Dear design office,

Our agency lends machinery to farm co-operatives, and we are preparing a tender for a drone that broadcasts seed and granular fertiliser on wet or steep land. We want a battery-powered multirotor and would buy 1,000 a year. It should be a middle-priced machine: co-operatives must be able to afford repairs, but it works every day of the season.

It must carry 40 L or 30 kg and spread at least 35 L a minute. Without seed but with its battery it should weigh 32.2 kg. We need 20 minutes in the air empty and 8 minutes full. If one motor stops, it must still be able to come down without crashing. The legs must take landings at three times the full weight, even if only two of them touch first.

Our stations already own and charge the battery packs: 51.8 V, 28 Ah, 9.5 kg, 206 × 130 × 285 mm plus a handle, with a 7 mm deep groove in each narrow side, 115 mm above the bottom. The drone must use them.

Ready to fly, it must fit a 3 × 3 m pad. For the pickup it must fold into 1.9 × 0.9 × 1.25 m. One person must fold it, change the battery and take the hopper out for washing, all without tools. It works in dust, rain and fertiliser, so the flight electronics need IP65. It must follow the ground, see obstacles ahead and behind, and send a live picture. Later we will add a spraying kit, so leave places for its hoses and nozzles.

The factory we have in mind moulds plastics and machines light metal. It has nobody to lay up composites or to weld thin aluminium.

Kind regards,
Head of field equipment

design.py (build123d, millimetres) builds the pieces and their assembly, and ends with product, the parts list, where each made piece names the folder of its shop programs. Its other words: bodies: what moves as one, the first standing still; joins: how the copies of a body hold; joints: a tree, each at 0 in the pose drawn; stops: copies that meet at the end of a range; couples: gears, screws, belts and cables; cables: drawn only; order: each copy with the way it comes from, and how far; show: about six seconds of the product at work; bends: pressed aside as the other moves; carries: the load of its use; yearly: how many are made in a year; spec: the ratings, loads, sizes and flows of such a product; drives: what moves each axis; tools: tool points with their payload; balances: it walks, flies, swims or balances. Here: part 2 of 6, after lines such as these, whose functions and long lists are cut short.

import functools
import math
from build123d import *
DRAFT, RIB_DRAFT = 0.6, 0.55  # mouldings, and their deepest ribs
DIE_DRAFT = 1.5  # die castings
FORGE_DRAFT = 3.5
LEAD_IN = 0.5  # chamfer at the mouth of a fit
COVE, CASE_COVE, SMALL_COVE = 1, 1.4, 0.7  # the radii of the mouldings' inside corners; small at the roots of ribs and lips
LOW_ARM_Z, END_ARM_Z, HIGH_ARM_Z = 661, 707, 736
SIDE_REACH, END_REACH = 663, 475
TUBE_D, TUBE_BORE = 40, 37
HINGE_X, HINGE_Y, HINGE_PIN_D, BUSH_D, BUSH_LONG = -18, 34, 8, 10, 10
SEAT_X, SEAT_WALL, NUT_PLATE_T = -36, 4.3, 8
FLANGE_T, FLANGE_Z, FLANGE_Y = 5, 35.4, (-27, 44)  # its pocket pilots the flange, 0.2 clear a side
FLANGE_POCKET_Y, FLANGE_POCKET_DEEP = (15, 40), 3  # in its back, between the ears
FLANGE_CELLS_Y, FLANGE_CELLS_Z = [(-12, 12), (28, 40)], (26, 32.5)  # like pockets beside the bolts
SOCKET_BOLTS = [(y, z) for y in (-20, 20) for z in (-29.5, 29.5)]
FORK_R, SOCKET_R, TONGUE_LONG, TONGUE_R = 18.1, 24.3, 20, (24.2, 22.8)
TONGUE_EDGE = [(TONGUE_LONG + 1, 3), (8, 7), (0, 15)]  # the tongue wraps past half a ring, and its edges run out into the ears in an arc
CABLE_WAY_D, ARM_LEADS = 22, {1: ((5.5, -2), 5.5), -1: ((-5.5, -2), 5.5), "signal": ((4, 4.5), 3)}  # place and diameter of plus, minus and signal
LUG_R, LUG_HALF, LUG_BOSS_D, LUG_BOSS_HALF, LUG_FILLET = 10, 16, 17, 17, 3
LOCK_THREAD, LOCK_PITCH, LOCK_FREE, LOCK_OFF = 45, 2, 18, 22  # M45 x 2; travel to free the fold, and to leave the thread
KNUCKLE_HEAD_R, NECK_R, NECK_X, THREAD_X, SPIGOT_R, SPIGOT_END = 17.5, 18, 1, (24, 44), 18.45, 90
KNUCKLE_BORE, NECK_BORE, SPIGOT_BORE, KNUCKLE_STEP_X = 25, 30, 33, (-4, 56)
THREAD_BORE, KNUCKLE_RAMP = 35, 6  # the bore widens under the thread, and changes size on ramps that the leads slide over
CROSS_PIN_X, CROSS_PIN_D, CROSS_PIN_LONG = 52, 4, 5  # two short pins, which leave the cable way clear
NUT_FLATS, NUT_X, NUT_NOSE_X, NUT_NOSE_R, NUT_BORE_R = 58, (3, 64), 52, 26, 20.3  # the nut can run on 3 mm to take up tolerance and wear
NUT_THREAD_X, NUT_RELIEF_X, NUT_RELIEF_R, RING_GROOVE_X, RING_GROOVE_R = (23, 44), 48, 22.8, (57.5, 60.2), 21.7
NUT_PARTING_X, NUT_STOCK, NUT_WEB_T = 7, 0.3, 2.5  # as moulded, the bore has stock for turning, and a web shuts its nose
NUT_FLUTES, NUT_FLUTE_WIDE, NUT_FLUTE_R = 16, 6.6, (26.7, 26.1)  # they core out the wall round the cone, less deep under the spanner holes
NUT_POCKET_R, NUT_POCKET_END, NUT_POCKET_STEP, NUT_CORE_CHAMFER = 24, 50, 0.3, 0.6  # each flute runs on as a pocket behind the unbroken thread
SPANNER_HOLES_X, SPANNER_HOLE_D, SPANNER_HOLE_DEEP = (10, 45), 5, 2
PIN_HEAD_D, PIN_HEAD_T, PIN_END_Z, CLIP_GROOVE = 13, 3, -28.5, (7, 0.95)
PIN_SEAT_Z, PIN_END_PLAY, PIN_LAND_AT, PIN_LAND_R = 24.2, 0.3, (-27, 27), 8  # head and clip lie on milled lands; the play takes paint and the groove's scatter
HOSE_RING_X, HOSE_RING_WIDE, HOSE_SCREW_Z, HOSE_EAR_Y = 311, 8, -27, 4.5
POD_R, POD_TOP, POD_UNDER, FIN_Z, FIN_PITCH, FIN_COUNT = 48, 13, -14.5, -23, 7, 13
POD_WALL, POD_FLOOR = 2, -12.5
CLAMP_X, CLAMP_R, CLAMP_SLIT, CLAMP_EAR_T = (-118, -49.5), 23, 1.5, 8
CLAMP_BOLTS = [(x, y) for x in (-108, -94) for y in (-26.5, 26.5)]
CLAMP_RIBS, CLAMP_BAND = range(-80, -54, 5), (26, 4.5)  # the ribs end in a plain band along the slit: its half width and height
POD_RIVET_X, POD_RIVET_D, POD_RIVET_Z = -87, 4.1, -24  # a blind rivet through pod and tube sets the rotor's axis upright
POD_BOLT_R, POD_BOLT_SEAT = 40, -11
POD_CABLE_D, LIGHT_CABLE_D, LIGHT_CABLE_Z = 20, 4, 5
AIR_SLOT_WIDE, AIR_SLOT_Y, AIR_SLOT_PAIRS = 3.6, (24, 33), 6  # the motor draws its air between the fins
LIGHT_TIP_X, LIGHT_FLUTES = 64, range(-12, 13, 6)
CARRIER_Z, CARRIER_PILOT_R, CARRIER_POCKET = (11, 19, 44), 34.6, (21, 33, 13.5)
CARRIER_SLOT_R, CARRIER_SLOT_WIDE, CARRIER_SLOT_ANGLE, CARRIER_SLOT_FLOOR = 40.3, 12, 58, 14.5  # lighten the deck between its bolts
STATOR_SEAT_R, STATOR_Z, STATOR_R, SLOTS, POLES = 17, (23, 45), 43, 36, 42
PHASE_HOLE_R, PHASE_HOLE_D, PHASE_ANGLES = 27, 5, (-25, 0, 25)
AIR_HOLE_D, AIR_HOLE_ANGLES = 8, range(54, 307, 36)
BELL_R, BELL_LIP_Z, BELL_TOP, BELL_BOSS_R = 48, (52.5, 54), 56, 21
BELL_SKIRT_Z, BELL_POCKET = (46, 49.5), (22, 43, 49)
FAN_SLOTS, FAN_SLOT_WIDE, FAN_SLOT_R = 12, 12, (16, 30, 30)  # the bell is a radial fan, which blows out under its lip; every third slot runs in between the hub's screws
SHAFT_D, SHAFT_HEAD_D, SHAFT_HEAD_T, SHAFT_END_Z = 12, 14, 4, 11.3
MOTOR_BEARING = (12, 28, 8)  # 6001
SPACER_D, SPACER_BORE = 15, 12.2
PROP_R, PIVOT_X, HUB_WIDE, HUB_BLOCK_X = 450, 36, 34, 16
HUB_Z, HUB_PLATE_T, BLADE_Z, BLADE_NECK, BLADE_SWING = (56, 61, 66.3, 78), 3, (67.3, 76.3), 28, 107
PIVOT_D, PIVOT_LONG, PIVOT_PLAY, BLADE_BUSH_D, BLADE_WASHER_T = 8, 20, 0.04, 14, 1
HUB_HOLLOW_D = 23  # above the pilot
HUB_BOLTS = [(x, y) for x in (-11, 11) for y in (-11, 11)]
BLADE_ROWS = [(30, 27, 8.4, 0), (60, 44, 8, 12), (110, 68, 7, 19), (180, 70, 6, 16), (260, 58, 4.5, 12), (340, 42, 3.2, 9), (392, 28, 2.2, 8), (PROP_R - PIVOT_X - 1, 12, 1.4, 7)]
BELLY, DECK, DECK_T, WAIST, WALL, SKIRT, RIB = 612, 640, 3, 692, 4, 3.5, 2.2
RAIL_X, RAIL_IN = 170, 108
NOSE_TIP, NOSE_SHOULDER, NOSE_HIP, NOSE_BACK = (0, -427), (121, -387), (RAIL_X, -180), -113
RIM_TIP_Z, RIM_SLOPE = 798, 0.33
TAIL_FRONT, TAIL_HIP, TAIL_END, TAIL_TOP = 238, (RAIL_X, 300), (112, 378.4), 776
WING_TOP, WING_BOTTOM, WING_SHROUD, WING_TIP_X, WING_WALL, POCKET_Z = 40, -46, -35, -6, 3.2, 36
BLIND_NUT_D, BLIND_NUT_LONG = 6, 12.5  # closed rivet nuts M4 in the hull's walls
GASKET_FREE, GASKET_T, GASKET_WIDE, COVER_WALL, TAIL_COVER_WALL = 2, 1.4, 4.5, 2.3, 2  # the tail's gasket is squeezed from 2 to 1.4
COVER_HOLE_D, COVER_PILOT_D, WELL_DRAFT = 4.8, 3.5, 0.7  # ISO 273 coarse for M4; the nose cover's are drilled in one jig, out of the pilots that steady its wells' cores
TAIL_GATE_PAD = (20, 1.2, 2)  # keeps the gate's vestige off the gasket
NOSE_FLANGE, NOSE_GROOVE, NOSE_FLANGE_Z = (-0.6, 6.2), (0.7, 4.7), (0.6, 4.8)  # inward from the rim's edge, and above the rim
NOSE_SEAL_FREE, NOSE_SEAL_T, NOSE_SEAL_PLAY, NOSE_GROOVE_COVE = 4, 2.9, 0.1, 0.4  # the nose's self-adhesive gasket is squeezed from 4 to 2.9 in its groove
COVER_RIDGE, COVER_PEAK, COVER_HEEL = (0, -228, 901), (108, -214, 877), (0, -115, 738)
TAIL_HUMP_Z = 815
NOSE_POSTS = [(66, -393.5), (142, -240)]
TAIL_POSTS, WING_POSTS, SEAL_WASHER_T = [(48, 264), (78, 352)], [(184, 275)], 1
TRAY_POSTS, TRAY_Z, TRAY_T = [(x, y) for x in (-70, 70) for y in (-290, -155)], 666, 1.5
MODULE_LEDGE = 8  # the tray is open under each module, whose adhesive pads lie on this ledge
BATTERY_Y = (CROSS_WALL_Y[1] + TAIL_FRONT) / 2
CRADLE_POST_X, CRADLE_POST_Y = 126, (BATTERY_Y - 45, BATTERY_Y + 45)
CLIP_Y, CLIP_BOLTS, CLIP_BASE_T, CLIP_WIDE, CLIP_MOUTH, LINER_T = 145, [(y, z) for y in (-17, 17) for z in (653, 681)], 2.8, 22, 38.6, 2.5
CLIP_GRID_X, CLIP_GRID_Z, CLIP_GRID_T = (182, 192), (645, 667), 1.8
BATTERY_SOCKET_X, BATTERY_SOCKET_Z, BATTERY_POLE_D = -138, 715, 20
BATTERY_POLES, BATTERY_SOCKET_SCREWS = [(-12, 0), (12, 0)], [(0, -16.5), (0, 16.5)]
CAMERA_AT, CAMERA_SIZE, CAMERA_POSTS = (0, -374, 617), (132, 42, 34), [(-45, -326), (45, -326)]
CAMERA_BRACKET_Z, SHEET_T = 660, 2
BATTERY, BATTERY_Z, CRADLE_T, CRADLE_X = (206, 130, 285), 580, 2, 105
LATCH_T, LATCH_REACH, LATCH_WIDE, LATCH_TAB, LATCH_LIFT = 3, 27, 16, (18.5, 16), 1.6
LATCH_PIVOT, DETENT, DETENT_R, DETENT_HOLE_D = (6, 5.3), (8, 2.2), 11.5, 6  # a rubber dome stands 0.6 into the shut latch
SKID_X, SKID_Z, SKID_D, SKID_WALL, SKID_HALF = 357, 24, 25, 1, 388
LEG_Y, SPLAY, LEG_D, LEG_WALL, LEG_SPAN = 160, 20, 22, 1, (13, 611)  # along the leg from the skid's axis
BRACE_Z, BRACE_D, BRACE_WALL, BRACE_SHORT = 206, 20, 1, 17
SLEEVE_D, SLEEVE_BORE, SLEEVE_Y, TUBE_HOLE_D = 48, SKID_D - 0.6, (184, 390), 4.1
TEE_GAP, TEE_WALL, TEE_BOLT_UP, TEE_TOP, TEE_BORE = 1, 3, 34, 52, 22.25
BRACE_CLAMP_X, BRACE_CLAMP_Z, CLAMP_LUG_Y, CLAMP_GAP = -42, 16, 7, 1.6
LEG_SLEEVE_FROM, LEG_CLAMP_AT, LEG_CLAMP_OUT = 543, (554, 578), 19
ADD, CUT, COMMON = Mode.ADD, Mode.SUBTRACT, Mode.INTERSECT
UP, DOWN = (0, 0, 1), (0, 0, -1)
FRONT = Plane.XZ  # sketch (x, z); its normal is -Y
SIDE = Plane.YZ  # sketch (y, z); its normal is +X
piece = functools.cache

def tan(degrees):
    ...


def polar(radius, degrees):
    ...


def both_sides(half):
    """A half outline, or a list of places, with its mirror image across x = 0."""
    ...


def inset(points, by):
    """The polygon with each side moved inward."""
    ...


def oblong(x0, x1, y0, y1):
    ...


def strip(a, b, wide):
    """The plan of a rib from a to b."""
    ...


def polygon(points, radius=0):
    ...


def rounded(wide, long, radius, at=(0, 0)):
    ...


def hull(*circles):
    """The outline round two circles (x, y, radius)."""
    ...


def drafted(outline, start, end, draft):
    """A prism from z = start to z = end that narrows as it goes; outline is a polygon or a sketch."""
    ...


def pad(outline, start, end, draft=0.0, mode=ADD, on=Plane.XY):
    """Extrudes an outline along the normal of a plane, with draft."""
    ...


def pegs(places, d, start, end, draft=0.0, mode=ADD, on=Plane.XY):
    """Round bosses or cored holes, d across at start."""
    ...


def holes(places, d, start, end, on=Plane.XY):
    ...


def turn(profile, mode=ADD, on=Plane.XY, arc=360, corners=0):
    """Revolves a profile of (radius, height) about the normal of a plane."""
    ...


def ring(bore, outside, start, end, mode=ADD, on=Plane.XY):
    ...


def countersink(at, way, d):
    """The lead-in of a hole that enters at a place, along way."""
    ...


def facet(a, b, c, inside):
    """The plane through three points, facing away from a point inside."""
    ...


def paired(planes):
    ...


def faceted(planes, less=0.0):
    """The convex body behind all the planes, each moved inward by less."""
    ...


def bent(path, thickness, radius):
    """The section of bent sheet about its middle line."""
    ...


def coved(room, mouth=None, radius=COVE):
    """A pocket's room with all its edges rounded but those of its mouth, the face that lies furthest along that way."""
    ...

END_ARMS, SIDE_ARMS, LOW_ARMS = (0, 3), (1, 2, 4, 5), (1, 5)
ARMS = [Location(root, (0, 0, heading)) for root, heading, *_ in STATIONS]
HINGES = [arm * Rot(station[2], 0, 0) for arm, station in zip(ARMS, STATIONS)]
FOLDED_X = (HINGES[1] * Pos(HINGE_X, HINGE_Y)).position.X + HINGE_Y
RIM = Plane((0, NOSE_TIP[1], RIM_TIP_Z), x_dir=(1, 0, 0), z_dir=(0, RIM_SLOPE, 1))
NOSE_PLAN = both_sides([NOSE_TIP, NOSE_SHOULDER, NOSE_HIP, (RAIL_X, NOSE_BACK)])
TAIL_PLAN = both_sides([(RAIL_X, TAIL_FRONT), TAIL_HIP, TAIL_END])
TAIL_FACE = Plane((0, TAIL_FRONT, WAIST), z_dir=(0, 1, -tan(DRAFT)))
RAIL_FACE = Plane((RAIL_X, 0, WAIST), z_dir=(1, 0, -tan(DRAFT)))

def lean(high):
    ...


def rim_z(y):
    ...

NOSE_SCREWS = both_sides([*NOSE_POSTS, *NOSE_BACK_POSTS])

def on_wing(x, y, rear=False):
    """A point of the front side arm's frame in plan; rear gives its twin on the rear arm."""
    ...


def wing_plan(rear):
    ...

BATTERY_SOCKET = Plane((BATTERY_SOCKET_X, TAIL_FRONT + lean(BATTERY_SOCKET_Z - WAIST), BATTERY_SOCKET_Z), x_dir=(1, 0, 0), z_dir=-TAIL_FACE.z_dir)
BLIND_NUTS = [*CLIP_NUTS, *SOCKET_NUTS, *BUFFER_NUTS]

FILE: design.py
FUSELAGE_DRILLINGS = [  # place, way, diameter, depth
    *[((HINGES[k] * Pos(SEAT_X, *at)).position, -Plane(ARMS[k]).x_dir, d, deep) for k in range(6)
      for at, d, deep in [((0, 0), CABLE_WAY_D, 76 if k in LOW_ARMS else 52 if k in SIDE_ARMS else 7), *[(bolt, 5.5, 7) for bolt in SOCKET_BOLTS]]],
    *[(at, way, BLIND_NUT_D, 6) for at, way in BLIND_NUTS],
    *[(BATTERY_SOCKET.from_local_coords(at), TAIL_FACE.z_dir, BATTERY_POLE_D, 6) for at in BATTERY_POLES],
]
# The edges of the nose's gasket as it lies in the rim's plane; the tail's rim with its two arm blocks, and without them: the hinge pins' holes lie outside the seal
NOSE_SEAL = [[(x, (y - NOSE_TIP[1]) * math.hypot(1, RIM_SLOPE) - RIM_SLOPE * (NOSE_FLANGE_Z[0] + NOSE_SEAL_T) / 2) for x, y in inset(NOSE_PLAN, inward)]
             for inward in (NOSE_GROOVE[0] + NOSE_SEAL_PLAY, NOSE_GROOVE[1] - NOSE_SEAL_PLAY)]
TAIL_RIM = both_sides([(RAIL_X, TAIL_FRONT + 0.5), wing_plan(True)[3], *wing_plan(True)[2:0:-1], on_wing(-69.5, WING_SHROUD, True), TAIL_END])
TAIL_SEAL = both_sides([TAIL_RIM[0], TAIL_HIP, TAIL_END])
NOSE_INSIDE = (0, -250, RIM_TIP_Z)


def over_rim(inward, up):
    """The corners of the nose's rim, moved inward and lifted off its plane."""
    return [Vector(x, y, rim_z(y) + up / RIM.z_dir.Z) for x, y in inset(NOSE_PLAN, inward)]


def rim_walls(inward, draft):
    """The faces of a wall that stands on the underside of the cover's flange and leans inward."""
    foot, top = over_rim(inward, NOSE_FLANGE_Z[0]), over_rim(inward + 10 * tan(draft), NOSE_FLANGE_Z[0] + 10)
    return [facet(foot[k - 1], foot[k], top[k], NOSE_INSIDE) for k in range(len(foot))]


def rim_slab(inward, draft, low, high):
    return faceted([*rim_walls(inward, draft), RIM.offset(high), Plane(RIM.offset(low).origin, z_dir=-RIM.z_dir)])


def nose_cover_body(less=0.0):
    skin = NOSE_FLANGE[1] - COVER_WALL
    tip, shoulder, hip, *_ = over_rim(skin, NOSE_FLANGE_Z[1] + 1)
    facets = [facet(tip, shoulder, COVER_RIDGE, NOSE_INSIDE), facet(shoulder, hip, COVER_PEAK, NOSE_INSIDE), facet(COVER_RIDGE, COVER_HEEL, Vector(COVER_HEEL) + Vector(1, 0, 0), NOSE_INSIDE)]
    return faceted([*rim_walls(skin, 2), *paired(facets), Plane(RIM.offset(NOSE_FLANGE_Z[0] - 3 * less).origin, z_dir=-RIM.z_dir)], less)


@piece
def make_nose_cover(drilled=True):
    """Its flange holds the gasket in a groove. Eight screws draw it down on to their posts, which set the squeeze."""
    (low, high), up = NOSE_FLANGE_Z, Axis(RIM.origin, RIM.z_dir)
    with BuildPart() as cover:
        add([rim_slab(NOSE_FLANGE[0], 2, low, high), rim_slab(NOSE_FLANGE[1] - COVER_WALL, 2, low, high + 5)])
        fillet(cover.faces().filter_by(RIM).sort_by(up)[-2].inner_wires()[0].edges(), SMALL_COVE)
        split(bisect_by=RIM.offset(high + 1), keep=Keep.BOTTOM)
        add(nose_cover_body())
        add(coved(nose_cover_body(COVER_WALL), -RIM.z_dir), mode=CUT)
        crown = nose_cover_body(COVER_WALL / 2) + drafted(inset(NOSE_PLAN, NOSE_GROOVE[1] + 0.5), RIM_TIP_Z, DECK, 0).split(RIM.offset(NOSE_SEAL_T), Keep.BOTTOM)
        for x, y in NOSE_SCREWS:
            z = rim_z(y) - 2
            add(Solid.make_cone(6.1, 7.5, 100, Plane((x, y, z))) & crown)
            if (abs(x), y) != NOSE_POSTS[0]:  # the front wells merge with the wall
                fillet(cover.edges(Select.NEW), COVE)
            pegs([(x, y)], 11.2, z + COVER_WALL + 100, z + COVER_WALL, WELL_DRAFT, CUT)
            holes([(x, y)], COVER_HOLE_D if drilled else COVER_PILOT_D, z, z + COVER_WALL)
        groove = rim_slab(NOSE_GROOVE[0], 2, 0, NOSE_SEAL_T) - rim_slab(NOSE_GROOVE[1], -2, -1, NOSE_SEAL_T + 1)
        add(groove.fillet(NOSE_GROOVE_COVE, groove.faces().filter_by(RIM).sort_by(up)[-1].edges()), mode=CUT)
    return cover.part


def tail_hump(less=0.0):
    inside, low = (0, 310, TAIL_TOP), TAIL_TOP + 6
    facets = [facet((150, 0, low), (150, 1, low), (80, 0, TAIL_HUMP_Z), inside), facet((0, 243, low), (1, 243, low), (0, 262, TAIL_HUMP_Z), inside),
              facet((0, 373, low), (1, 373, low), (0, 325, TAIL_HUMP_Z), inside), facet((143, 308, low), (103, 373, low), (70, 315, TAIL_HUMP_Z), inside)]
    return faceted([*paired(facets), Plane((0, 0, TAIL_HUMP_Z)), Plane((0, 0, low - 1 - 2 * less), z_dir=DOWN)], less)


@piece
def make_tail_cover():
    """A rib on each side carries the sealing lip on across the arm block."""
    foot, z = TAIL_TOP + GASKET_T, TAIL_TOP - 2
    ceiling = foot + 6 - TAIL_COVER_WALL
    with BuildPart() as wings:
        pad(inset(TAIL_RIM, TAIL_COVER_WALL), foot, ceiling, 3)
        pad(inset(TAIL_SEAL, -0.3), ceiling + 1, foot - 1, 3, CUT)
    with BuildPart() as cover:
        pad(TAIL_RIM, foot, foot + 6, 3)
        add(tail_hump())
        fillet(cover.edges(Select.NEW), COVE)
        wide, out, high = TAIL_GATE_PAD
        pad(oblong(-wide / 2, wide / 2, TAIL_RIM[0][1] - out, TAIL_RIM[0][1] + 1), foot, foot + high, 3)
        add([coved(room, DOWN) for room in (drafted(inset(TAIL_SEAL, TAIL_COVER_WALL), foot, ceiling, 3), *wings.solids(), tail_hump(TAIL_COVER_WALL))], mode=CUT)
        crown = tail_hump(TAIL_COVER_WALL / 2) + drafted(inset(TAIL_PLAN, 5), z, foot + 5, 0)
        add([Solid.make_cone(6.1, 7.1, 70, Plane((x, y, z))) & crown for x, y in both_sides(TAIL_POSTS)])
        fillet(cover.edges(Select.NEW), SMALL_COVE)
        pegs(both_sides(WING_POSTS), 12.8, foot + 5, TAIL_TOP, 1)
        fillet(cover.edges(Select.NEW), COVE)
        for posts, floor in ((TAIL_POSTS, z), (WING_POSTS, TAIL_TOP)):
            pegs(both_sides(posts), 10.4, floor + COVER_WALL + 70, floor + COVER_WALL, WELL_DRAFT, CUT)
            holes(both_sides(posts), COVER_HOLE_D, floor, floor + COVER_WALL)
    return cover.part


def gasket(outline, window, thick):
    with BuildPart() as seal:
        pad(outline, 0, thick)
        pad(window, 0, thick, mode=CUT)
    return seal.part


@piece
def make_nose_gasket():
    return gasket(*NOSE_SEAL, NOSE_SEAL_FREE)


@piece
def make_tail_gasket():
    return gasket(TAIL_SEAL, inset(TAIL_SEAL, GASKET_WIDE), GASKET_FREE)


def open_jaws(radius, on):
    """Cuts a drafted bore, and its flared mouth toward +X."""
    turn([(0, -15), (radius + lean(15), -15), (radius, 0), (radius + lean(15), 15), (0, 15)], CUT, on)
    flare = [(0, CLIP_MOUTH / 2), (6.5, CLIP_MOUTH / 2), (14, CLIP_MOUTH / 2 + 5), (30, CLIP_MOUTH / 2 + 5)]
    for way in (-1, 1):
        pad(inset([*flare, *[(x, -h) for x, h in flare[::-1]]], -lean(15)), way * 15, 0, DRAFT, CUT, on)


@piece
def make_clip_liner():
    """Its lips give as the arm snaps in."""
    r, half = TUBE_D / 2 + LINER_T, CLIP_WIDE / 2
    with BuildPart() as liner:
        turn([(0, -half), (r + lean(half), -half), (r, 0), (r + lean(half), half), (0, half)], on=FRONT)
        open_jaws(TUBE_D / 2, FRONT)
    return liner.part


def stowage_clip(z, top):
    """Holds a folded arm whose axis is at height z. Drawn on the +X rail, about y = 0."""
    out, root, jaw_r, jaws = FOLDED_X, RAIL_X + 1, TUBE_D / 2 + LINER_T + 3, FRONT.shift_origin((FOLDED_X, 0, z))
    upper, lower, knee = (out - 9, z + jaw_r - 3.5), (out - 16, z - jaw_r + 8), (root + 30, max(top - 2, z - 12))
    on_strut = lambda x: BELLY + 6 + (x - root) * (lower[1] - BELLY - 6) / (lower[0] - root)
    grid = [*[((x, on_strut(x)), (x, CLIP_GRID_Z[1])) for x in CLIP_GRID_X], ((root, CLIP_GRID_Z[0]), (CLIP_GRID_X[1], CLIP_GRID_Z[0]))]
    with BuildPart() as clip:
        pad([(root, BELLY + 6), (root, top - 2), knee, upper, (out - 14, z), lower], -1.5, 1.5, on=FRONT)
        for way in (-1, 1):
            half = way * CLIP_WIDE / 2
            for a, b in (((root, BELLY + 6), lower), ((root, top - 2), knee), ((knee[0] - 0.5, knee[1]), upper), ((root, 667), (out - 20, z))):
                pad(strip(a, b, 2.8), 0, half - way * 2, DRAFT, on=FRONT)
            for a, b in grid:
                pad(strip(a, b, CLIP_GRID_T), 0, half - way * 3, DRAFT, on=FRONT)
            turn([(0, 0), (jaw_r, 0), (jaw_r - 0.2, half), (0, half)], on=jaws)
            pad(oblong(RAIL_X - 3, RAIL_X + CLIP_BASE_T + 0.25, BELLY + 3, top), 0, way * 24, DRAFT, on=FRONT)
        open_jaws(TUBE_D / 2 + LINER_T, jaws)
        split(bisect_by=RAIL_FACE)
        holes(CLIP_BOLTS, 4.5, RAIL_X - 2, RAIL_X + 6, SIDE)
    return clip.part


@piece
def make_low_clip():
    return stowage_clip(LOW_ARM_Z, 714)


@piece
def make_high_clip():
    return stowage_clip(HIGH_ARM_Z, WAIST + 2)


# ---- Sheet fittings ----

@piece
def make_tray():
    with BuildPart() as tray:
        pad(rounded(164, 152, 8, (0, -222.5)), 0, TRAY_T)
        holes(TRAY_POSTS, 3.4, 0, TRAY_T)
        for x in (-42, 42):
            for y in (-276, -170):
                pad(hull((x, y - 9, 7), (x, y + 9, 7)), 0, TRAY_T, mode=CUT)
        for at, (wide, long, _) in MODULES.values():
            pad(rounded(wide - 2 * MODULE_LEDGE, long - 2 * MODULE_LEDGE, 5, at), 0, TRAY_T, mode=CUT)
    return tray.part


CRADLE_PATH = both_sides([(CRADLE_X, BATTERY_Z - CRADLE_T / 2), (CRADLE_X, WAIST + CRADLE_T / 2), (CRADLE_POST_X + 10, WAIST + CRADLE_T / 2)])
CRADLE_PATH = CRADLE_PATH[3:] + CRADLE_PATH[:3]


@piece
def make_cradle():
    with BuildPart() as cradle:
        pad(bent(CRADLE_PATH, CRADLE_T, CRADLE_T), -60, 60, on=FRONT)
        holes([(way * CRADLE_POST_X, y - BATTERY_Y) for way in (-1, 1) for y in (*CRADLE_POST_Y, BATTERY_Y)], 4.5, WAIST - 1, WAIST + 3)
        pad(rounded(96, 80, 12, (0, 638)), -120, 120, mode=CUT, on=SIDE)
        for x in (-49, 49):
            pad(rounded(84, 96, 12, (x, 0)), BATTERY_Z - 3, BATTERY_Z + 1, mode=CUT)
    return cradle.part


LATCH_PATH = [(-LATCH_REACH, LATCH_T / 2), (LATCH_TAB[0], LATCH_T / 2), LATCH_TAB]


@piece
def make_battery_latch():
    """A turn button with a thumb tab, whose tip enters the groove in the battery's side."""
    half = LATCH_WIDE / 2
    with BuildPart() as latch:
        pad(bent(LATCH_PATH, LATCH_T, LATCH_T), -half, half, on=FRONT)
        with BuildSketch() as plan:
            add(hull((0, 0, half), (6 - LATCH_REACH, 0, 6)))
            Rectangle(LATCH_REACH, LATCH_WIDE, align=(Align.MIN, Align.CENTER))
        pad(plan.sketch, 0, LATCH_TAB[1], mode=COMMON)
        holes([(0, 0)], LATCH_PIVOT[0] + 0.2, 0, LATCH_T)
        holes([(-DETENT_R, 0)], DETENT_HOLE_D, 0, LATCH_T)
    return latch.part


CAMERA_EAR_X = (CAMERA_SIZE[0] + SHEET_T) / 2
CAMERA_PIVOT = (CAMERA_AT[1] + CAMERA_SIZE[2] / 2 + 4, CAMERA_AT[2])
CAMERA_PATH = [(-CAMERA_EAR_X, 607), (-CAMERA_EAR_X, CAMERA_BRACKET_Z - SHEET_T / 2), (CAMERA_EAR_X, CAMERA_BRACKET_Z - SHEET_T / 2), (CAMERA_EAR_X, 607)]


@piece
def make_camera_bracket():
    with BuildPart() as bracket:
        pad(bent(CAMERA_PATH, SHEET_T, SHEET_T), 317, 362, on=FRONT)
        pad(polygon([(-362, 670), (-317, 670), (-317, 646), (-344, 608), (-362, 608)], 4), -80, 80, mode=COMMON, on=SIDE)
        holes(CAMERA_POSTS, 4.5, CAMERA_BRACKET_Z - 3, CAMERA_BRACKET_Z + 1)
        pad(rounded(66, 26, 6, (0, -339.5)), CAMERA_BRACKET_Z - 3, CAMERA_BRACKET_Z + 1, mode=CUT)
        holes([CAMERA_PIVOT], 3.4, -80, 80, SIDE)
    return bracket.part


# ---- Arm joints ----

def socket_outline(radius, reach):
    """The U of the socket, seen along the arm."""
    with BuildSketch() as outline:
        with BuildLine():
            ThreePointArc((0, radius), (-radius, 0), (0, -radius))
            Polyline((0, -radius), (reach, -radius), (reach, radius), (0, radius))
        make_face()
    return outline.sketch


@piece
def make_arm_socket(stock=0.0):
    """A fork for the knuckle. The lock nut wedges its tongue against the knuckle's neck, and the tongue then carries the arm. With stock: as cast."""
    face = SEAT_X + FLANGE_T
    with BuildPart() as socket:
        pad(socket_outline(SOCKET_R + 0.6, FLANGE_Y[1] + 4), face, 0, 1, on=SIDE)
        turn([(0, 0), (TONGUE_R[0], 0), (TONGUE_R[1], TONGUE_LONG), (0, TONGUE_LONG)], on=SIDE)
        with BuildSketch() as ears:
            with BuildLine():
                ThreePointArc(*TONGUE_EDGE)
                Polyline(TONGUE_EDGE[-1], (0, 24), (HINGE_X + 7, FLANGE_Y[1] - 1), (face, FLANGE_Y[1] - 0.5), (face, -30), (TONGUE_LONG + 1, -30), TONGUE_EDGE[0])
            make_face()
        pad(ears.sketch, -30, 30, mode=COMMON)
        pad(polygon(oblong(*FLANGE_Y, -FLANGE_Z, FLANGE_Z), 5), SEAT_X, face, 2, on=SIDE)
        if stock:
            pad(socket_outline(FORK_R - stock, 60), TONGUE_LONG, face + stock / 2, 1, CUT, SIDE)
        else:
            pad(socket_outline(FORK_R, 60), TONGUE_LONG, face, mode=CUT, on=SIDE)
            holes([(HINGE_X, HINGE_Y)], HINGE_PIN_D, -30, 30)
            for way in (-1, 1):
                z = way * (PIN_SEAT_Z + PIN_LAND_R)
                pad(hull((PIN_LAND_AT[1], z, PIN_LAND_R), (FLANGE_Y[1] + PIN_LAND_R, z, PIN_LAND_R)), PIN_LAND_AT[0], TONGUE_LONG, mode=CUT, on=SIDE)
                add(countersink((HINGE_X, HINGE_Y, way * PIN_SEAT_Z), (0, 0, -way), HINGE_PIN_D), mode=CUT)
        pegs([(0, 0)], CABLE_WAY_D + 2, SEAT_X, face + 1, 3, CUT, SIDE)
        pad(polygon(oblong(*FLANGE_POCKET_Y, -FORK_R, FORK_R), 4), SEAT_X, SEAT_X + FLANGE_POCKET_DEEP, 5, CUT, SIDE)
        for ends in FLANGE_CELLS_Y:
            for way in (-1, 1):
                pad(polygon(oblong(*ends, *[way * z for z in FLANGE_CELLS_Z]), 2), SEAT_X, SEAT_X + FLANGE_POCKET_DEEP, 5, CUT, SIDE)
        pegs(SOCKET_BOLTS, 5.8, SEAT_X, face, 2, CUT, SIDE)
    return socket.part


@piece
def make_nut_plate():
    with BuildPart() as plate:
        corner = [(27, 36), (13, 36), (5, 15), (-5, 15), (-13, 36), (-27, 36), (-27, 23), (-15, 6), (-15, -6), (-27, -23)]
        pad(polygon([*corner, *[(-x, -y) for x, y in corner]], 3), 0, NUT_PLATE_T)
        holes([(0, 0)], CABLE_WAY_D, 0, NUT_PLATE_T)  # the rubber cable clamp pilots the plate and holds it for its screws
        holes(SOCKET_BOLTS, 5, 0, NUT_PLATE_T)  # M5
    return plate.part


KNUCKLE_TURNED = [(NECK_R, NECK_X), (NECK_R, THREAD_X[0]), (LOCK_THREAD / 2, THREAD_X[0]), (LOCK_THREAD / 2, THREAD_X[1] - 1.5), (LOCK_THREAD / 2 - 1.5, THREAD_X[1]),
                  (SPIGOT_R, THREAD_X[1]), (SPIGOT_R, SPIGOT_END - 1), (SPIGOT_R - 1, SPIGOT_END)]

KNUCKLE_BORED = [(SPIGOT_BORE / 2, SPIGOT_END), (SPIGOT_BORE / 2, KNUCKLE_STEP_X[1] + KNUCKLE_RAMP), (NECK_BORE / 2, KNUCKLE_STEP_X[1]),
                 (NECK_BORE / 2, KNUCKLE_STEP_X[0] + KNUCKLE_RAMP), (KNUCKLE_BORE / 2, KNUCKLE_STEP_X[0])]
KNUCKLE_RECESS = [(NECK_BORE / 2, THREAD_X[1]), (THREAD_BORE / 2, THREAD_X[1] - KNUCKLE_RAMP), (THREAD_BORE / 2, THREAD_X[0] + KNUCKLE_RAMP), (NECK_BORE / 2, THREAD_X[0])]


def lug_cove():
    """Runs the lug out into the neck without a notch."""
    slope = 35
    root = (NECK_R, NECK_X - LUG_FILLET * tan((90 - slope) / 2))
    with BuildPart() as cove:
        with BuildSketch(SIDE * FRONT.location) as section:
            Polygon((NECK_R - 2, -8), (NECK_R + 7, -8), (NECK_R + 7, root[1] - 7 * tan(slope)), root, (NECK_R, NECK_X + 1), (NECK_R - 2, NECK_X + 1), align=None)
            fillet(section.vertices().sort_by_distance(root)[0], LUG_FILLET)
        revolve(axis=Axis.X)
        pad(oblong(HINGE_X, NECK_X, 0, HINGE_Y), 1 - LUG_HALF, LUG_HALF - 1, mode=COMMON)
    return cove.part


def knuckle_head(stock=0.0):
    """The forged end of the knuckle, with its lug."""
    with BuildPart() as head:
        turn([(0, HINGE_X), (KNUCKLE_HEAD_R, HINGE_X), (KNUCKLE_HEAD_R, NECK_X - 2), (NECK_R, NECK_X - 1), (NECK_R, NECK_X), (0, NECK_X)], on=SIDE)
        for way in (-1, 1):
            split(bisect_by=Plane((HINGE_X, 0, 0), z_dir=(1, 0, -way * tan(FORGE_DRAFT))))
        for way in (-1, 1):
            pad(hull((HINGE_X, HINGE_Y, LUG_R), (HINGE_X / 2, 12, 8.5)), 0, way * (LUG_HALF - 1), FORGE_DRAFT)
            pegs([(HINGE_X, HINGE_Y)], LUG_BOSS_D + 1, way * (LUG_HALF - 1), way * (LUG_BOSS_HALF + stock), 12)
        add(lug_cove())
    return head.part


@piece
def make_knuckle():
    with BuildPart() as knuckle:
        add(knuckle_head())
        turn([(0, NECK_X), *KNUCKLE_TURNED, (0, SPIGOT_END)], on=SIDE)
        turn([(0, SPIGOT_END), *KNUCKLE_BORED[:3], *KNUCKLE_RECESS, *KNUCKLE_BORED[3:], (KNUCKLE_BORE / 2, HINGE_X - 2), (0, HINGE_X - 2)], CUT, SIDE)
        holes([(HINGE_X, HINGE_Y)], BUSH_D, -20, 20)
        holes([(CROSS_PIN_X, 0)], CROSS_PIN_D, -20, 20)
        for way in (-1, 1):
            add(countersink((HINGE_X, HINGE_Y, way * LUG_BOSS_HALF), (0, 0, -way), BUSH_D), mode=CUT)
    return knuckle.part


NUT_OUTLINE = [polar(NUT_FLATS / 2 / math.cos(math.radians(22.5)), 22.5 + 45 * k) for k in range(8)]
NUT_CONE = [(TONGUE_R[0] - (TONGUE_R[0] - TONGUE_R[1]) * x / TONGUE_LONG, x) for x in (NUT_X[0], NUT_THREAD_X[0])]
NUT_OUTSIDE = [(NUT_FLATS / 2 - 1, NUT_X[0]), (32, NUT_X[0] + 4), (32, NUT_NOSE_X - 6), (NUT_NOSE_R, NUT_NOSE_X), (NUT_NOSE_R - 0.1, NUT_X[1] - 2), (NUT_NOSE_R - 2, NUT_X[1])]
NUT_INSIDE = [(NUT_BORE_R, NUT_X[1]), (NUT_BORE_R, NUT_RELIEF_X), (NUT_RELIEF_R, NUT_RELIEF_X), (NUT_RELIEF_R, NUT_THREAD_X[1]), (LOCK_THREAD / 2, NUT_THREAD_X[1]),
              (LOCK_THREAD / 2, NUT_THREAD_X[0]), *NUT_CONE[::-1]]
NUT_CORE_R = LOCK_THREAD / 2 - 0.5413 * LOCK_PITCH
NUT_CORED = [(0, NUT_X[1]), (0, NUT_X[1] - NUT_WEB_T), (NUT_BORE_R - 2 * NUT_STOCK, NUT_X[1] - NUT_WEB_T), (NUT_BORE_R - NUT_STOCK, NUT_RELIEF_X), (NUT_CORE_R - 2 * NUT_STOCK, NUT_THREAD_X[1]),
             (NUT_CORE_R - NUT_STOCK, NUT_THREAD_X[0] + 1), *[(r - NUT_STOCK, x) for r, x in NUT_CONE[::-1]]]


def nut_core(half, inner, outer):
    """The section of a flute or pocket in the lock nut, with chamfered corners."""
    c = NUT_CORE_CHAMFER
    side = [(half - c, inner), (half, inner + c), (half, outer - c), (half - c, outer)]
    return [*side, *[(-x, y) for x, y in side[::-1]]]


@piece
def make_lock_nut(turned=True):
    with BuildPart() as nut:
        for end in NUT_X:
            pad(NUT_OUTLINE, NUT_PARTING_X, end, DRAFT, on=SIDE)
        turn([*NUT_OUTSIDE, *(NUT_INSIDE if turned else NUT_CORED)], COMMON, SIDE)
        for k in range(NUT_FLUTES):
            on, r = Plane(Rot(360 / NUT_FLUTES * k, 0, 0) * SIDE.location), NUT_FLUTE_R[k == 0]
            pad(nut_core(NUT_FLUTE_WIDE / 2, NUT_BORE_R - 2, r), NUT_X[0], NUT_THREAD_X[0], DRAFT, CUT, on)
            pad(nut_core(NUT_FLUTE_WIDE / 2 - NUT_POCKET_STEP, NUT_POCKET_R, r - NUT_POCKET_STEP), NUT_THREAD_X[0], NUT_POCKET_END, DRAFT, CUT, on)
        holes([(x, 0) for x in SPANNER_HOLES_X], SPANNER_HOLE_D, NUT_FLATS / 2 - SPANNER_HOLE_DEEP, NUT_FLATS)
        if turned:
            ring(TUBE_D, 2 * RING_GROOVE_R, *RING_GROOVE_X, CUT, SIDE)
    return nut.part


PIN_R = HINGE_PIN_D / 2 - 0.02
PIN_GROOVE_Z = (-PIN_SEAT_Z - PIN_END_PLAY - CLIP_GROOVE[1], -PIN_SEAT_Z - PIN_END_PLAY)
PIN_PROFILE = [(PIN_R - 0.6, PIN_END_Z), (PIN_R, PIN_END_Z + 0.6), (PIN_R, PIN_SEAT_Z), (PIN_HEAD_D / 2, PIN_SEAT_Z), (PIN_HEAD_D / 2, PIN_SEAT_Z + PIN_HEAD_T)]


@piece
def make_hinge_pin():
    with BuildPart() as pin:
        turn([(0, PIN_END_Z), *PIN_PROFILE, (0, PIN_SEAT_Z + PIN_HEAD_T)])
        ring(CLIP_GROOVE[0], 10, *PIN_GROOVE_Z, CUT)
    return pin.part


def arm_tube(reach, under):
    """under: the way to the floor, on which side the pod's rivet enters."""
    with BuildPart() as tube:
        ring(TUBE_BORE, TUBE_D, THREAD_X[1], reach + CLAMP_X[1], on=SIDE)
        holes([(CROSS_PIN_X, 0)], CROSS_PIN_D, -TUBE_D, TUBE_D)
        holes([(0, 0)], POD_RIVET_D, 0, TUBE_D, Plane((reach + POD_RIVET_X, 0, 0), z_dir=under))
    return tube.part


@piece
def make_side_tube():
    return arm_tube(SIDE_REACH, DOWN)


@piece
def make_end_tube():
    return arm_tube(END_REACH, (0, 1, 0))


@piece
def make_hose_ring(drilled=True):
    """Carries the spray hose of the sprayer version. Z lies along the arm."""
    half = HOSE_RING_WIDE / 2
    with BuildPart() as band:
        with BuildSketch() as outline:
            Circle(TUBE_D / 2 + 2.2)
            with Locations((0, HOSE_SCREW_Z)):
                Rectangle(2 * HOSE_EAR_Y, 14)
            with Locations((2, -37)):
                Circle(5.5)
            Circle(TUBE_D / 2, mode=CUT)
            with Locations((0, -30)):
                Rectangle(1.6, 28, mode=CUT)
            with Locations((2, -37)):
                Circle(3.2, mode=CUT)
            with Locations((-3, -40)):
                Rectangle(6, 12, mode=CUT)
        extrude(amount=half, both=True)
        if drilled:
            holes([(HOSE_SCREW_Z, 0)], 3.4, -8, 8, SIDE)
    return band.part


# ---- Propulsion units ----

POD_BOLTS = [polar(POD_BOLT_R, 45 + 90 * k) for k in range(4)]
PARTING_Z = -CLAMP_SLIT / 2
POD_GATE_PAD = oblong(POD_R - 5, POD_R + 0.2, -9, 9)  # under the light
POD_NECK = Plane((0, 0, 0), x_dir=(0, *polar(1, 182)), z_dir=(1, 0, 0))
AIR_SLOTS = [strip((x, way * AIR_SLOT_Y[0]), (x, way * AIR_SLOT_Y[1]), AIR_SLOT_WIDE) for x in [(k - (AIR_SLOT_PAIRS - 1) / 2) * FIN_PITCH for k in range(AIR_SLOT_PAIRS)] for way in (-1, 1)]


def clamp_shell(way):
    """Half of the tube clamp with its ribs and ears: below the slit (-1) or above it (1)."""
    slit = way * CLAMP_SLIT / 2
    with BuildPart() as shell:
        turn([(0, CLAMP_X[0]), (CLAMP_R - 3, CLAMP_X[0]), (CLAMP_R, CLAMP_X[0] + 1), (CLAMP_R, CLAMP_X[1] - 1), (CLAMP_R - 3, CLAMP_X[1]), (0, CLAMP_X[1])], on=SIDE)
        for x, half in (*[(x, 0.75) for x in CLAMP_RIBS], *{(x, 1) for x, _ in CLAMP_BOLTS}):
            turn([(CLAMP_R - 1, x - 2 * half), (CLAMP_R + 2, x - half), (CLAMP_R + 2, x + half), (CLAMP_R - 1, x + 2 * half)], on=SIDE)
        split(bisect_by=Plane((0, 0, slit), z_dir=(0, 0, way)))
        (x0, y0), (x1, y1) = CLAMP_BOLTS[0], CLAMP_BOLTS[-1]
        pad(polygon(oblong(x0 - 6, x1 + 6, y0 - 5.5, y1 + 5.5), 5), slit, slit + way * CLAMP_EAR_T, 2)
        pad(polygon(oblong(x1, CLAMP_X[1] - 2, -CLAMP_BAND[0], CLAMP_BAND[0]), 2), slit, slit + way * CLAMP_BAND[1], 2)
        holes([(0, 0)], TUBE_D, CLAMP_X[0] - 1, CLAMP_X[1], SIDE)
    return shell.part


@piece
def make_motor_pod(drilled=True):
    """The controller's finned cup, and the lower half of the tube clamp."""
    with BuildPart() as fins:
        for k in range(FIN_COUNT):
            x = (k - FIN_COUNT // 2) * FIN_PITCH
            pad(oblong(x - 1.4, x + 1.4, -55, 55), -4, FIN_Z, DIE_DRAFT)
        with BuildSketch(FRONT):
            with BuildLine():
                Polyline((POD_R - 15, FIN_Z), (0, FIN_Z), (0, -5), (POD_R - 0.6, -5))
                RadiusArc((POD_R - 0.6, -5), (POD_R - 15, FIN_Z), 20)
            make_face()
        revolve(axis=Axis.Z, mode=COMMON)
    with BuildPart() as tube_end:  # the face that stops the tube is drafted
        pegs([(0, 0)], TUBE_D, CLAMP_X[1] - 5, CLAMP_X[1] + 3, on=SIDE)
        pad(oblong(CLAMP_X[1] - 5, CLAMP_X[1] + 3, -30, 30), PARTING_Z, 30)
        split(bisect_by=Plane((CLAMP_X[1], 0, -TUBE_D / 2), z_dir=(-1, 0, tan(DIE_DRAFT))))
    with BuildPart() as hollow:  # ribs tie the bolts' bosses to the wall
        turn([(0, POD_FLOOR), (38.2, POD_FLOOR), (POD_R - POD_WALL - 0.4, -4.4), (POD_R - POD_WALL + 0.1, POD_TOP), (0, POD_TOP)])
        for k in range(4):
            pad(oblong(POD_BOLT_R, POD_R, -4.7, 4.7), POD_FLOOR, POD_TOP, 1, CUT, Plane(Rot(0, 0, 45 + 90 * k)))
    with BuildPart() as pod:
        turn([(0, POD_UNDER), (39, POD_UNDER), (POD_R - 0.2, -5), (POD_R, PARTING_Z), (POD_R - 0.35, POD_TOP), (0, POD_TOP)])
        add(fins.part)
        for end in (1.5, -4.5):
            pad(POD_GATE_PAD, PARTING_Z, end, DIE_DRAFT)
        pegs([(-7, -16), (-7, 16)], 7.5, POD_UNDER + 0.5, FIN_Z - 4, 3)  # nozzle mounts of the sprayer version
        add(clamp_shell(-1))
        pegs([(POD_RIVET_X, 0)], 8.8, 2.5 - CLAMP_R, POD_RIVET_Z, 3)
        turn([(0, CLAMP_X[1]), (CLAMP_R - 1, CLAMP_X[1]), (CLAMP_R - 1, -46), (12, -42), (0, -42)], on=SIDE)
        turn([(TUBE_D / 2, CLAMP_X[1] - 2), (CLAMP_R, CLAMP_X[1] - 2), (CLAMP_R - 1, -46), (TUBE_D / 2, -46)], on=POD_NECK, arc=176)
        split(bisect_by=Plane.XY.offset(POD_TOP), keep=Keep.BOTTOM)
        add(hollow.part, mode=CUT)
        pad(oblong(-44, -30, -11, 11), PARTING_Z, -9, 3, CUT)
        add([drafted(slot, POD_UNDER, POD_FLOOR, DIE_DRAFT) for slot in AIR_SLOTS], mode=CUT)
        add(tube_end.part, mode=CUT)
        pegs(POD_BOLTS, 11.2, POD_FLOOR, POD_TOP, 1)
        pegs(POD_BOLTS, 9, FIN_Z - 1, POD_BOLT_SEAT, 2, CUT)
        pegs(POD_BOLTS, 4.2, POD_TOP, POD_BOLT_SEAT, 1, CUT)
        if drilled:
            holes(POD_BOLTS, 4.5, POD_BOLT_SEAT, POD_TOP)
            holes(CLAMP_BOLTS, 4, PARTING_Z - CLAMP_EAR_T - 6, 0)  # M4
            holes([(0, 0)], POD_CABLE_D, CLAMP_X[1], -36, SIDE)
            holes([(0, LIGHT_CABLE_Z)], LIGHT_CABLE_D, 42, 50, SIDE)
            holes([(POD_RIVET_X, 0)], POD_RIVET_D, POD_RIVET_Z, -TUBE_BORE / 2)
    return pod.part


@piece
def make_clamp_cap():
    with BuildPart() as cap:
        add(clamp_shell(1))
        pegs(CLAMP_BOLTS, 4.8, -PARTING_Z, CLAMP_EAR_T - PARTING_Z, 2, CUT)
        pegs(CLAMP_BOLTS, 9, 30, CLAMP_EAR_T - PARTING_Z, 2, CUT)
    return cap.part


BEARING_R, BEARING_WIDE = MOTOR_BEARING[1] / 2 - 0.01, MOTOR_BEARING[2]
CARRIER_OUTSIDE = [(STATOR_SEAT_R - 0.5, CARRIER_Z[2]), (STATOR_SEAT_R - 0.02, CARRIER_Z[2] - 0.5), (STATOR_SEAT_R - 0.02, STATOR_Z[0]), (STATOR_SEAT_R + 3, STATOR_Z[0]),
                   (STATOR_SEAT_R + 3, CARRIER_Z[1]), (POD_R - 0.8, CARRIER_Z[1]), (POD_R - 0.3, CARRIER_Z[1] - 0.5), (POD_R - 0.3, POD_TOP)]
CARRIER_UNDERSIDE = [(CARRIER_PILOT_R, POD_TOP), (CARRIER_PILOT_R, CARRIER_Z[0] + 0.5), (CARRIER_PILOT_R - 0.5, CARRIER_Z[0])]
CARRIER_BORE_R = BEARING_R - 1


def bearing_seat(mouth, way):
    """A seat for a motor bearing, from its mouth inward."""
    return [(BEARING_R + 0.4, mouth), (BEARING_R, mouth + 0.4 * way), (BEARING_R, mouth + BEARING_WIDE * way), (CARRIER_BORE_R, mouth + BEARING_WIDE * way)]


@piece
def make_stator_carrier():
    with BuildPart() as carrier:
        turn([*CARRIER_OUTSIDE, *CARRIER_UNDERSIDE, *bearing_seat(CARRIER_Z[0], 1), *bearing_seat(CARRIER_Z[2], -1)[::-1]])
        ring(2 * CARRIER_POCKET[0], 2 * CARRIER_POCKET[1], CARRIER_POCKET[2], CARRIER_Z[1], CUT)
        with BuildSketch(Plane.XY.offset(CARRIER_SLOT_FLOOR)):
            for k in range(len(POD_BOLTS)):
                SlotArc(Edge.make_three_point_arc(*[polar(CARRIER_SLOT_R, 90 * k + way * CARRIER_SLOT_ANGLE / 2) for way in (-1, 0, 1)]), CARRIER_SLOT_WIDE)
        extrude(amount=CARRIER_Z[1] - CARRIER_SLOT_FLOOR, dir=UP, mode=CUT)
        holes(POD_BOLTS, 4, POD_TOP, CARRIER_Z[1])  # M4
        holes([polar(PHASE_HOLE_R, a) for a in PHASE_ANGLES], PHASE_HOLE_D, CARRIER_Z[0], CARRIER_Z[1])
        holes([polar(PHASE_HOLE_R, a) for a in AIR_HOLE_ANGLES], AIR_HOLE_D, CARRIER_Z[0], CARRIER_Z[1])
    return carrier.part


SPACER_Z = (CARRIER_Z[0] + BEARING_WIDE, CARRIER_Z[2] - BEARING_WIDE)


@piece
def make_bearing_spacer():
    """Stands between the inner rings, so that the shaft screw does not clamp through the balls."""
    with BuildPart() as spacer:
        ring(SPACER_BORE, SPACER_D, *SPACER_Z)
    return spacer.part


RING_BORE_R = BELL_R - 2
BELL_UNDERSIDE = [(8, CARRIER_Z[2]), (8, BELL_SKIRT_Z[0]), (RING_BORE_R - LEAD_IN, BELL_SKIRT_Z[0]), (RING_BORE_R - 0.03, BELL_SKIRT_Z[0] + LEAD_IN), (RING_BORE_R - 0.03, BELL_SKIRT_Z[1]),
                  (BELL_R, BELL_SKIRT_Z[1]), (BELL_R, BELL_LIP_Z[0]), (BELL_R + 0.6, BELL_LIP_Z[0])]
BELL_TOPSIDE = [(BELL_R + 0.6, BELL_LIP_Z[1] - 0.5), (BELL_R, BELL_LIP_Z[1]), (BELL_BOSS_R + 2, BELL_LIP_Z[1]), (BELL_BOSS_R, BELL_TOP)]


@piece
def make_bell():
    with BuildPart() as bell:
        turn([(SHAFT_D / 2, CARRIER_Z[2]), *BELL_UNDERSIDE, *BELL_TOPSIDE, (SHAFT_D / 2, BELL_TOP)])
        ring(2 * BELL_POCKET[0], 2 * BELL_POCKET[1], BELL_SKIRT_Z[0], BELL_POCKET[2], CUT)
        with BuildSketch(Plane.XY.offset(BELL_SKIRT_Z[0])):
            for k, r in enumerate(FAN_SLOT_R):
                with PolarLocations((r + BELL_R + 2) / 2, FAN_SLOTS // len(FAN_SLOT_R), 360 / FAN_SLOTS * k):
                    SlotCenterToCenter(BELL_R + 2 - r, FAN_SLOT_WIDE)
        extrude(amount=BELL_LIP_Z[0] - BELL_SKIRT_Z[0], mode=CUT)
        holes(HUB_BOLTS, 4, CARRIER_Z[2], BELL_TOP)  # M4
    return bell.part


SHAFT_TAP = (5, 13, 18)  # M5: thread, its depth, the drill's depth
SHAFT_HOLLOW = (8, 25)  # drilled from the head: diameter and depth
SHAFT_PROFILE = [(SHAFT_D / 2 - 0.5, SHAFT_END_Z), (SHAFT_D / 2, SHAFT_END_Z + 0.5), (SHAFT_D / 2, CARRIER_Z[2]), (SHAFT_D / 2 + 0.02, CARRIER_Z[2] + 0.5), (SHAFT_D / 2 + 0.02, BELL_TOP),
                 (SHAFT_HEAD_D / 2 - 0.03, BELL_TOP), (SHAFT_HEAD_D / 2 - 0.03, BELL_TOP + SHAFT_HEAD_T)]


def tapped_hole(z, way, thread, pitch, tapped, drilled):
    """The profile of a blind tapped hole on the axis, with the drill's point."""
    core = (thread - pitch) / 2
    return [(0, z + way * (drilled + core / tan(59))), (core, z + way * drilled), (core, z + way * tapped), (thread / 2, z + way * tapped), (thread / 2, z)]


@piece
def make_motor_shaft():
    (d, deep), top = SHAFT_HOLLOW, BELL_TOP + SHAFT_HEAD_T
    with BuildPart() as shaft:
        turn([*tapped_hole(SHAFT_END_Z, 1, SHAFT_TAP[0], 0.8, *SHAFT_TAP[1:]), *SHAFT_PROFILE, (d / 2, top), (d / 2, top - deep), (0, top - deep - d / 2 / tan(59))])
    return shaft.part


PIVOTS = [(-PIVOT_X, 0), (PIVOT_X, 0)]


def hub_outline():
    return hull((*PIVOTS[0], HUB_WIDE / 2), (*PIVOTS[1], HUB_WIDE / 2))


@piece
def make_propeller_hub():
    """Its wings stand over the pivot bolts' heads, which the bell keeps captive."""
    foot, under, blade_seat, top = HUB_Z
    with BuildPart() as hub:
        pad(hub_outline(), under, blade_seat)
        pad(oblong(-HUB_BLOCK_X, HUB_BLOCK_X, -HUB_WIDE / 2, HUB_WIDE / 2), foot, top)
        holes([(0, 0)], SHAFT_HEAD_D, foot, top)
        holes([(0, 0)], HUB_HOLLOW_D, under, top)
        holes(HUB_BOLTS, 4.5, foot, top)
        holes(PIVOTS, PIVOT_D, under, blade_seat)
    return hub.part


@piece
def make_hub_plate():
    with BuildPart() as plate:
        pad(hub_outline(), 0, HUB_PLATE_T)
        holes([(0, 0)], SHAFT_HEAD_D, 0, HUB_PLATE_T)
        holes(HUB_BOLTS, 4.5, 0, HUB_PLATE_T)
        holes(PIVOTS, PIVOT_D, 0, HUB_PLATE_T)
    return plate.part


def aerofoil(x, chord, thick, pitch):
    """A cambered section; the leading edge is toward +Y."""
    z, points = sum(BLADE_Z) / 2, []
    for k in range(14):
        c, s = polar(1, 360 * k / 14)
        taper = min(pitch / 25, 0.5)
        y, h = chord / 2 * c, thick / 2 * s * (1 + taper * c) + min(pitch, 8) * chord / 250 * (1 - c * c)
        (yy, zz), (hy, hz) = polar(y, pitch), polar(h, pitch + 90)
        points.append((x, yy + hy, z + zz + hz))
    return Face(Wire([Edge.make_spline(points, periodic=True, parameters=list(range(15)))]))


@piece
def make_anticlockwise_blade():
    """Drawn about its pivot, along +X."""
    with BuildPart() as blade:
        loft([aerofoil(*row) for row in BLADE_ROWS])
        pegs([(0, 0)], 32, *BLADE_Z)
        pad(oblong(0, BLADE_ROWS[0][0] + 2, -BLADE_NECK / 2, BLADE_NECK / 2), *BLADE_Z)
        holes([(0, 0)], BLADE_BUSH_D, *BLADE_Z)
    return blade.part


@piece
def make_clockwise_blade():
    with BuildPart() as blade:
        add(mirror(make_anticlockwise_blade(), FRONT, mode=Mode.PRIVATE))
    return blade.part


@piece
def make_stator():
    with BuildPart() as stator:
        with BuildSketch(Plane.XY.offset(STATOR_Z[0])):
            Circle(31)
            with PolarLocations(36, SLOTS):
                Rectangle(11.4, 2.8)
            with PolarLocations(STATOR_R - 0.75, SLOTS):
                Rectangle(1.3, 5.6)
            Circle(STATOR_SEAT_R, mode=CUT)
        extrude(amount=STATOR_Z[1] - STATOR_Z[0])
        ring(2 * STATOR_SEAT_R + 6, 56, STATOR_Z[0], STATOR_Z[1] - 4, CUT)
    return stator.part


@piece
def make_windings():
    with BuildPart() as windings:
        with BuildSketch(Plane.XY.offset(STATOR_Z[0] - 2.5)):
            with PolarLocations(36.3, SLOTS):
                Rectangle(9.6, 5.2)
        extrude(amount=STATOR_Z[1] - STATOR_Z[0] + 5)
        with BuildSketch(Plane.XY.offset(STATOR_Z[0])):
            with PolarLocations(36.3, SLOTS):
                Rectangle(10.4, 2.8)
        extrude(amount=STATOR_Z[1] - STATOR_Z[0], mode=CUT)
        ring(60, 65, STATOR_Z[0] - 2.2, STATOR_Z[0] - 0.4)
    return windings.part


@piece
def make_magnet_ring():
    with BuildPart() as magnets:
        ring(2 * RING_BORE_R, 2 * BELL_R, CARRIER_Z[1] + 0.8, BELL_SKIRT_Z[1])
        with BuildSketch(Plane.XY.offset(STATOR_Z[0])):
            with PolarLocations(STATOR_R + 1.9, POLES):
                Rectangle(2.8, 5.4)
        extrude(amount=STATOR_Z[1] - STATOR_Z[0])
    return magnets.part


@piece
def make_speed_controller():
    with BuildPart() as controller:
        pad(rounded(56, 44, 6), POD_FLOOR, POD_FLOOR + 8)
        for y in (-15, 15):
            pegs([(y, POD_FLOOR + 12)], 10, -14, 12, on=SIDE)  # link capacitors
    return controller.part


@piece
def make_navigation_light():
    with BuildPart() as light:
        with BuildSketch(SIDE.offset(38)):
            with Locations((0, -2)):
                RectangleRounded(60, 30, 4)
        with BuildSketch(SIDE.offset(52)):
            with Locations((0, -2)):
                RectangleRounded(58, 30, 4)
        with BuildSketch(SIDE.offset(LIGHT_TIP_X)):
            with Locations((0, -4)):
                RectangleRounded(38, 20, 6)
        loft(ruled=True)
        for y in LIGHT_FLUTES:
            pad([(LIGHT_TIP_X - 1.5, y), (LIGHT_TIP_X + 0.5, y - 2), (LIGHT_TIP_X + 0.5, y + 2)], -11, 3, mode=CUT)
        turn([(0, -20), (POD_R + 0.05, -20), (POD_R + 0.05, PARTING_Z), (POD_R - 0.3, POD_TOP), (POD_R - 0.3, 20), (0, 20)], CUT)
        pad(inset(POD_GATE_PAD, -0.1), -5, 2, mode=CUT)
    return light.part


# ---- Landing gear. A leg's frame stands on the skid's axis, with Z up the leg and Y along the skid. ----

LEG_FRAME = Location((SKID_X, 0, SKID_Z), (0, -SPLAY, 0))
BRACE_UP = (BRACE_Z - SKID_Z) / math.cos(math.radians(SPLAY))
BRACE_HALF = SKID_X - (BRACE_Z - SKID_Z) * tan(SPLAY)
ON_LEG = Plane(LEG_FRAME)
PAD_D = 10


def tube(d, wall, start, end, on=Plane.XY):
    ring(d - 2 * wall, d, start, end, on=on)


@piece
def make_leg():
    with BuildPart() as leg:
        tube(LEG_D, LEG_WALL, *LEG_SPAN)
        holes([(0, TEE_BOLT_UP)], TUBE_HOLE_D, -LEG_D, LEG_D, SIDE)
        holes([(0, BRACE_UP)], TUBE_HOLE_D, -LEG_D, LEG_D, FRONT)
    return leg.part


@piece
def make_brace():
    with BuildPart() as brace:
        tube(BRACE_D, BRACE_WALL, BRACE_SHORT - BRACE_HALF, BRACE_HALF - BRACE_SHORT, SIDE)
    return brace.part


@piece
def make_skid():
    with BuildPart() as skid:
        tube(SKID_D, SKID_WALL, -SKID_HALF, SKID_HALF, FRONT)
        holes([(-LEG_Y, 0), (LEG_Y, 0)], TUBE_HOLE_D, -SKID_D, SKID_D, SIDE)
    return skid.part


@piece
def make_skid_sleeve():
    with BuildPart() as sleeve:
        ring(SLEEVE_BORE, SLEEVE_D, 0, SLEEVE_Y[1] - SLEEVE_Y[0])
    return sleeve.part


@piece
def make_skid_plug():
    """Closes the skid's end, and keeps the sleeve on."""
    bore, gap = SKID_D / 2 - SKID_WALL + 0.3, SLEEVE_Y[1] - SKID_HALF
    with BuildPart() as plug:
        turn([(0, gap + 3.4), (14, gap + 3.2), (SLEEVE_D / 2 - 2, gap + 2), (SLEEVE_D / 2 - 2, gap), (SKID_D / 2, gap), (SKID_D / 2 - 0.1, 0), (bore, 0), (bore - 0.1, -9), (bore - 0.9, -14),
              (bore - 2.6, -14), (bore - 2.9, gap + 1), (0, gap + 1)])
    return plug.part


SKID_PAD, LEG_PAD = SKID_D / 2 + TEE_WALL + 0.5, LEG_D / 2 + TEE_WALL + 0.5


def tee_core():
    r = LEG_D / 2 - 0.1
    return Solid.make_cone(r - lean(TEE_TOP), r, TEE_TOP)


@piece
def make_skid_tee(drilled=True):
    """The skid runs along Y; both bolts lie along X."""
    with BuildPart() as tee:
        turn([(0, -22), (SKID_D / 2 + 2, -22), (SKID_D / 2 + TEE_WALL, -19), (SKID_D / 2 + TEE_WALL, 19), (SKID_D / 2 + 2, 22), (0, 22)], on=FRONT)
        turn([(0, 0), (LEG_D / 2 + TEE_WALL, 0), (LEG_D / 2 + TEE_WALL, TEE_TOP - 3), (LEG_D / 2 + 2, TEE_TOP), (0, TEE_TOP)])
        for way in (-1, 1):
            pegs([(0, 0)], PAD_D + 2, way * 12, way * SKID_PAD, 8, on=SIDE)
            pegs([(0, TEE_BOLT_UP)], PAD_D + 2, way * 10, way * LEG_PAD, 8, on=SIDE)
        holes([(0, 0)], SKID_D + 0.2, -23, 23, FRONT)
        add(tee_core(), mode=CUT)
        holes([(0, 0), (0, TEE_BOLT_UP)], 4.3, -20, 20, SIDE)
        if drilled:
            holes([(0, 0)], TEE_BORE, 0, TEE_TOP)
    return tee.part


BRACE_LUGS = [(BRACE_CLAMP_X, way * BRACE_CLAMP_Z) for way in (-1, 1)]


def clamp_lugs(places, on):
    """Cored ears either side of a slit, for M4 bolts."""
    for way in (-1, 1):
        pegs(places, 11.5, 0, way * CLAMP_LUG_Y, 2, on=on)
    holes(places, 4.5, -12, 12, on)
    for way in (-1, 1):
        pegs(places, 9.2, way * 20, way * CLAMP_LUG_Y, 1, CUT, on)


def brace_tee_half(way):
    """One of the two shells that are bolted round leg and brace. Drawn where these cross; the brace leaves along -X."""
    along_leg, face = Plane(Location((0, 0, 0), (0, -SPLAY, 0))), way * TEE_GAP / 2
    leg_r, brace_r = LEG_D / 2 + TEE_WALL, BRACE_D / 2 + TEE_WALL
    with BuildPart() as half:
        turn([(0, -24), (LEG_D / 2, -24), (leg_r, -22), (leg_r, 28), (LEG_D / 2, 30), (0, 30)], on=along_leg)
        turn([(0, 0), (brace_r, 0), (brace_r, -48), (BRACE_D / 2, -50), (0, -50)], on=SIDE)
        pegs([(0, 0)], PAD_D + 2, way * 10, way * LEG_PAD, 8, on=FRONT)
        pad(hull(*[(*at, 6) for at in BRACE_LUGS]), 0, way * 3.6, 2, on=FRONT)
        pegs(BRACE_LUGS, 10.4, 0, way * CLAMP_LUG_Y, 2, on=FRONT)
        pegs(BRACE_LUGS, 9.2, way * 20, way * CLAMP_LUG_Y, 1, CUT, FRONT)
        pegs([*BRACE_LUGS, (0, 0)], 4.7, 0, way * 20, 1, CUT, FRONT)
        holes([(0, 0)], LEG_D, -25, 31, along_leg)
        holes([(0, 0)], BRACE_D, -51, 0, SIDE)
        split(bisect_by=FRONT.offset(face), keep=Keep.TOP if way > 0 else Keep.BOTTOM)
    return half.part


@piece
def make_brace_tee():
    return brace_tee_half(1)


@piece
def make_brace_tee_back():
    return brace_tee_half(-1)


LEG_LUGS = [tuple((LEG_FRAME * Pos(LEG_CLAMP_OUT - 2, 0, up)).position)[::2] for up in LEG_CLAMP_AT]


def leg_slit():
    return LEG_FRAME * SIDE.location * drafted(oblong(-CLAMP_GAP / 2 - 0.3, CLAMP_GAP / 2 + 0.3, LEG_SLEEVE_FROM - 1, LEG_CLAMP_AT[1] + 16), 36, 9, DRAFT)
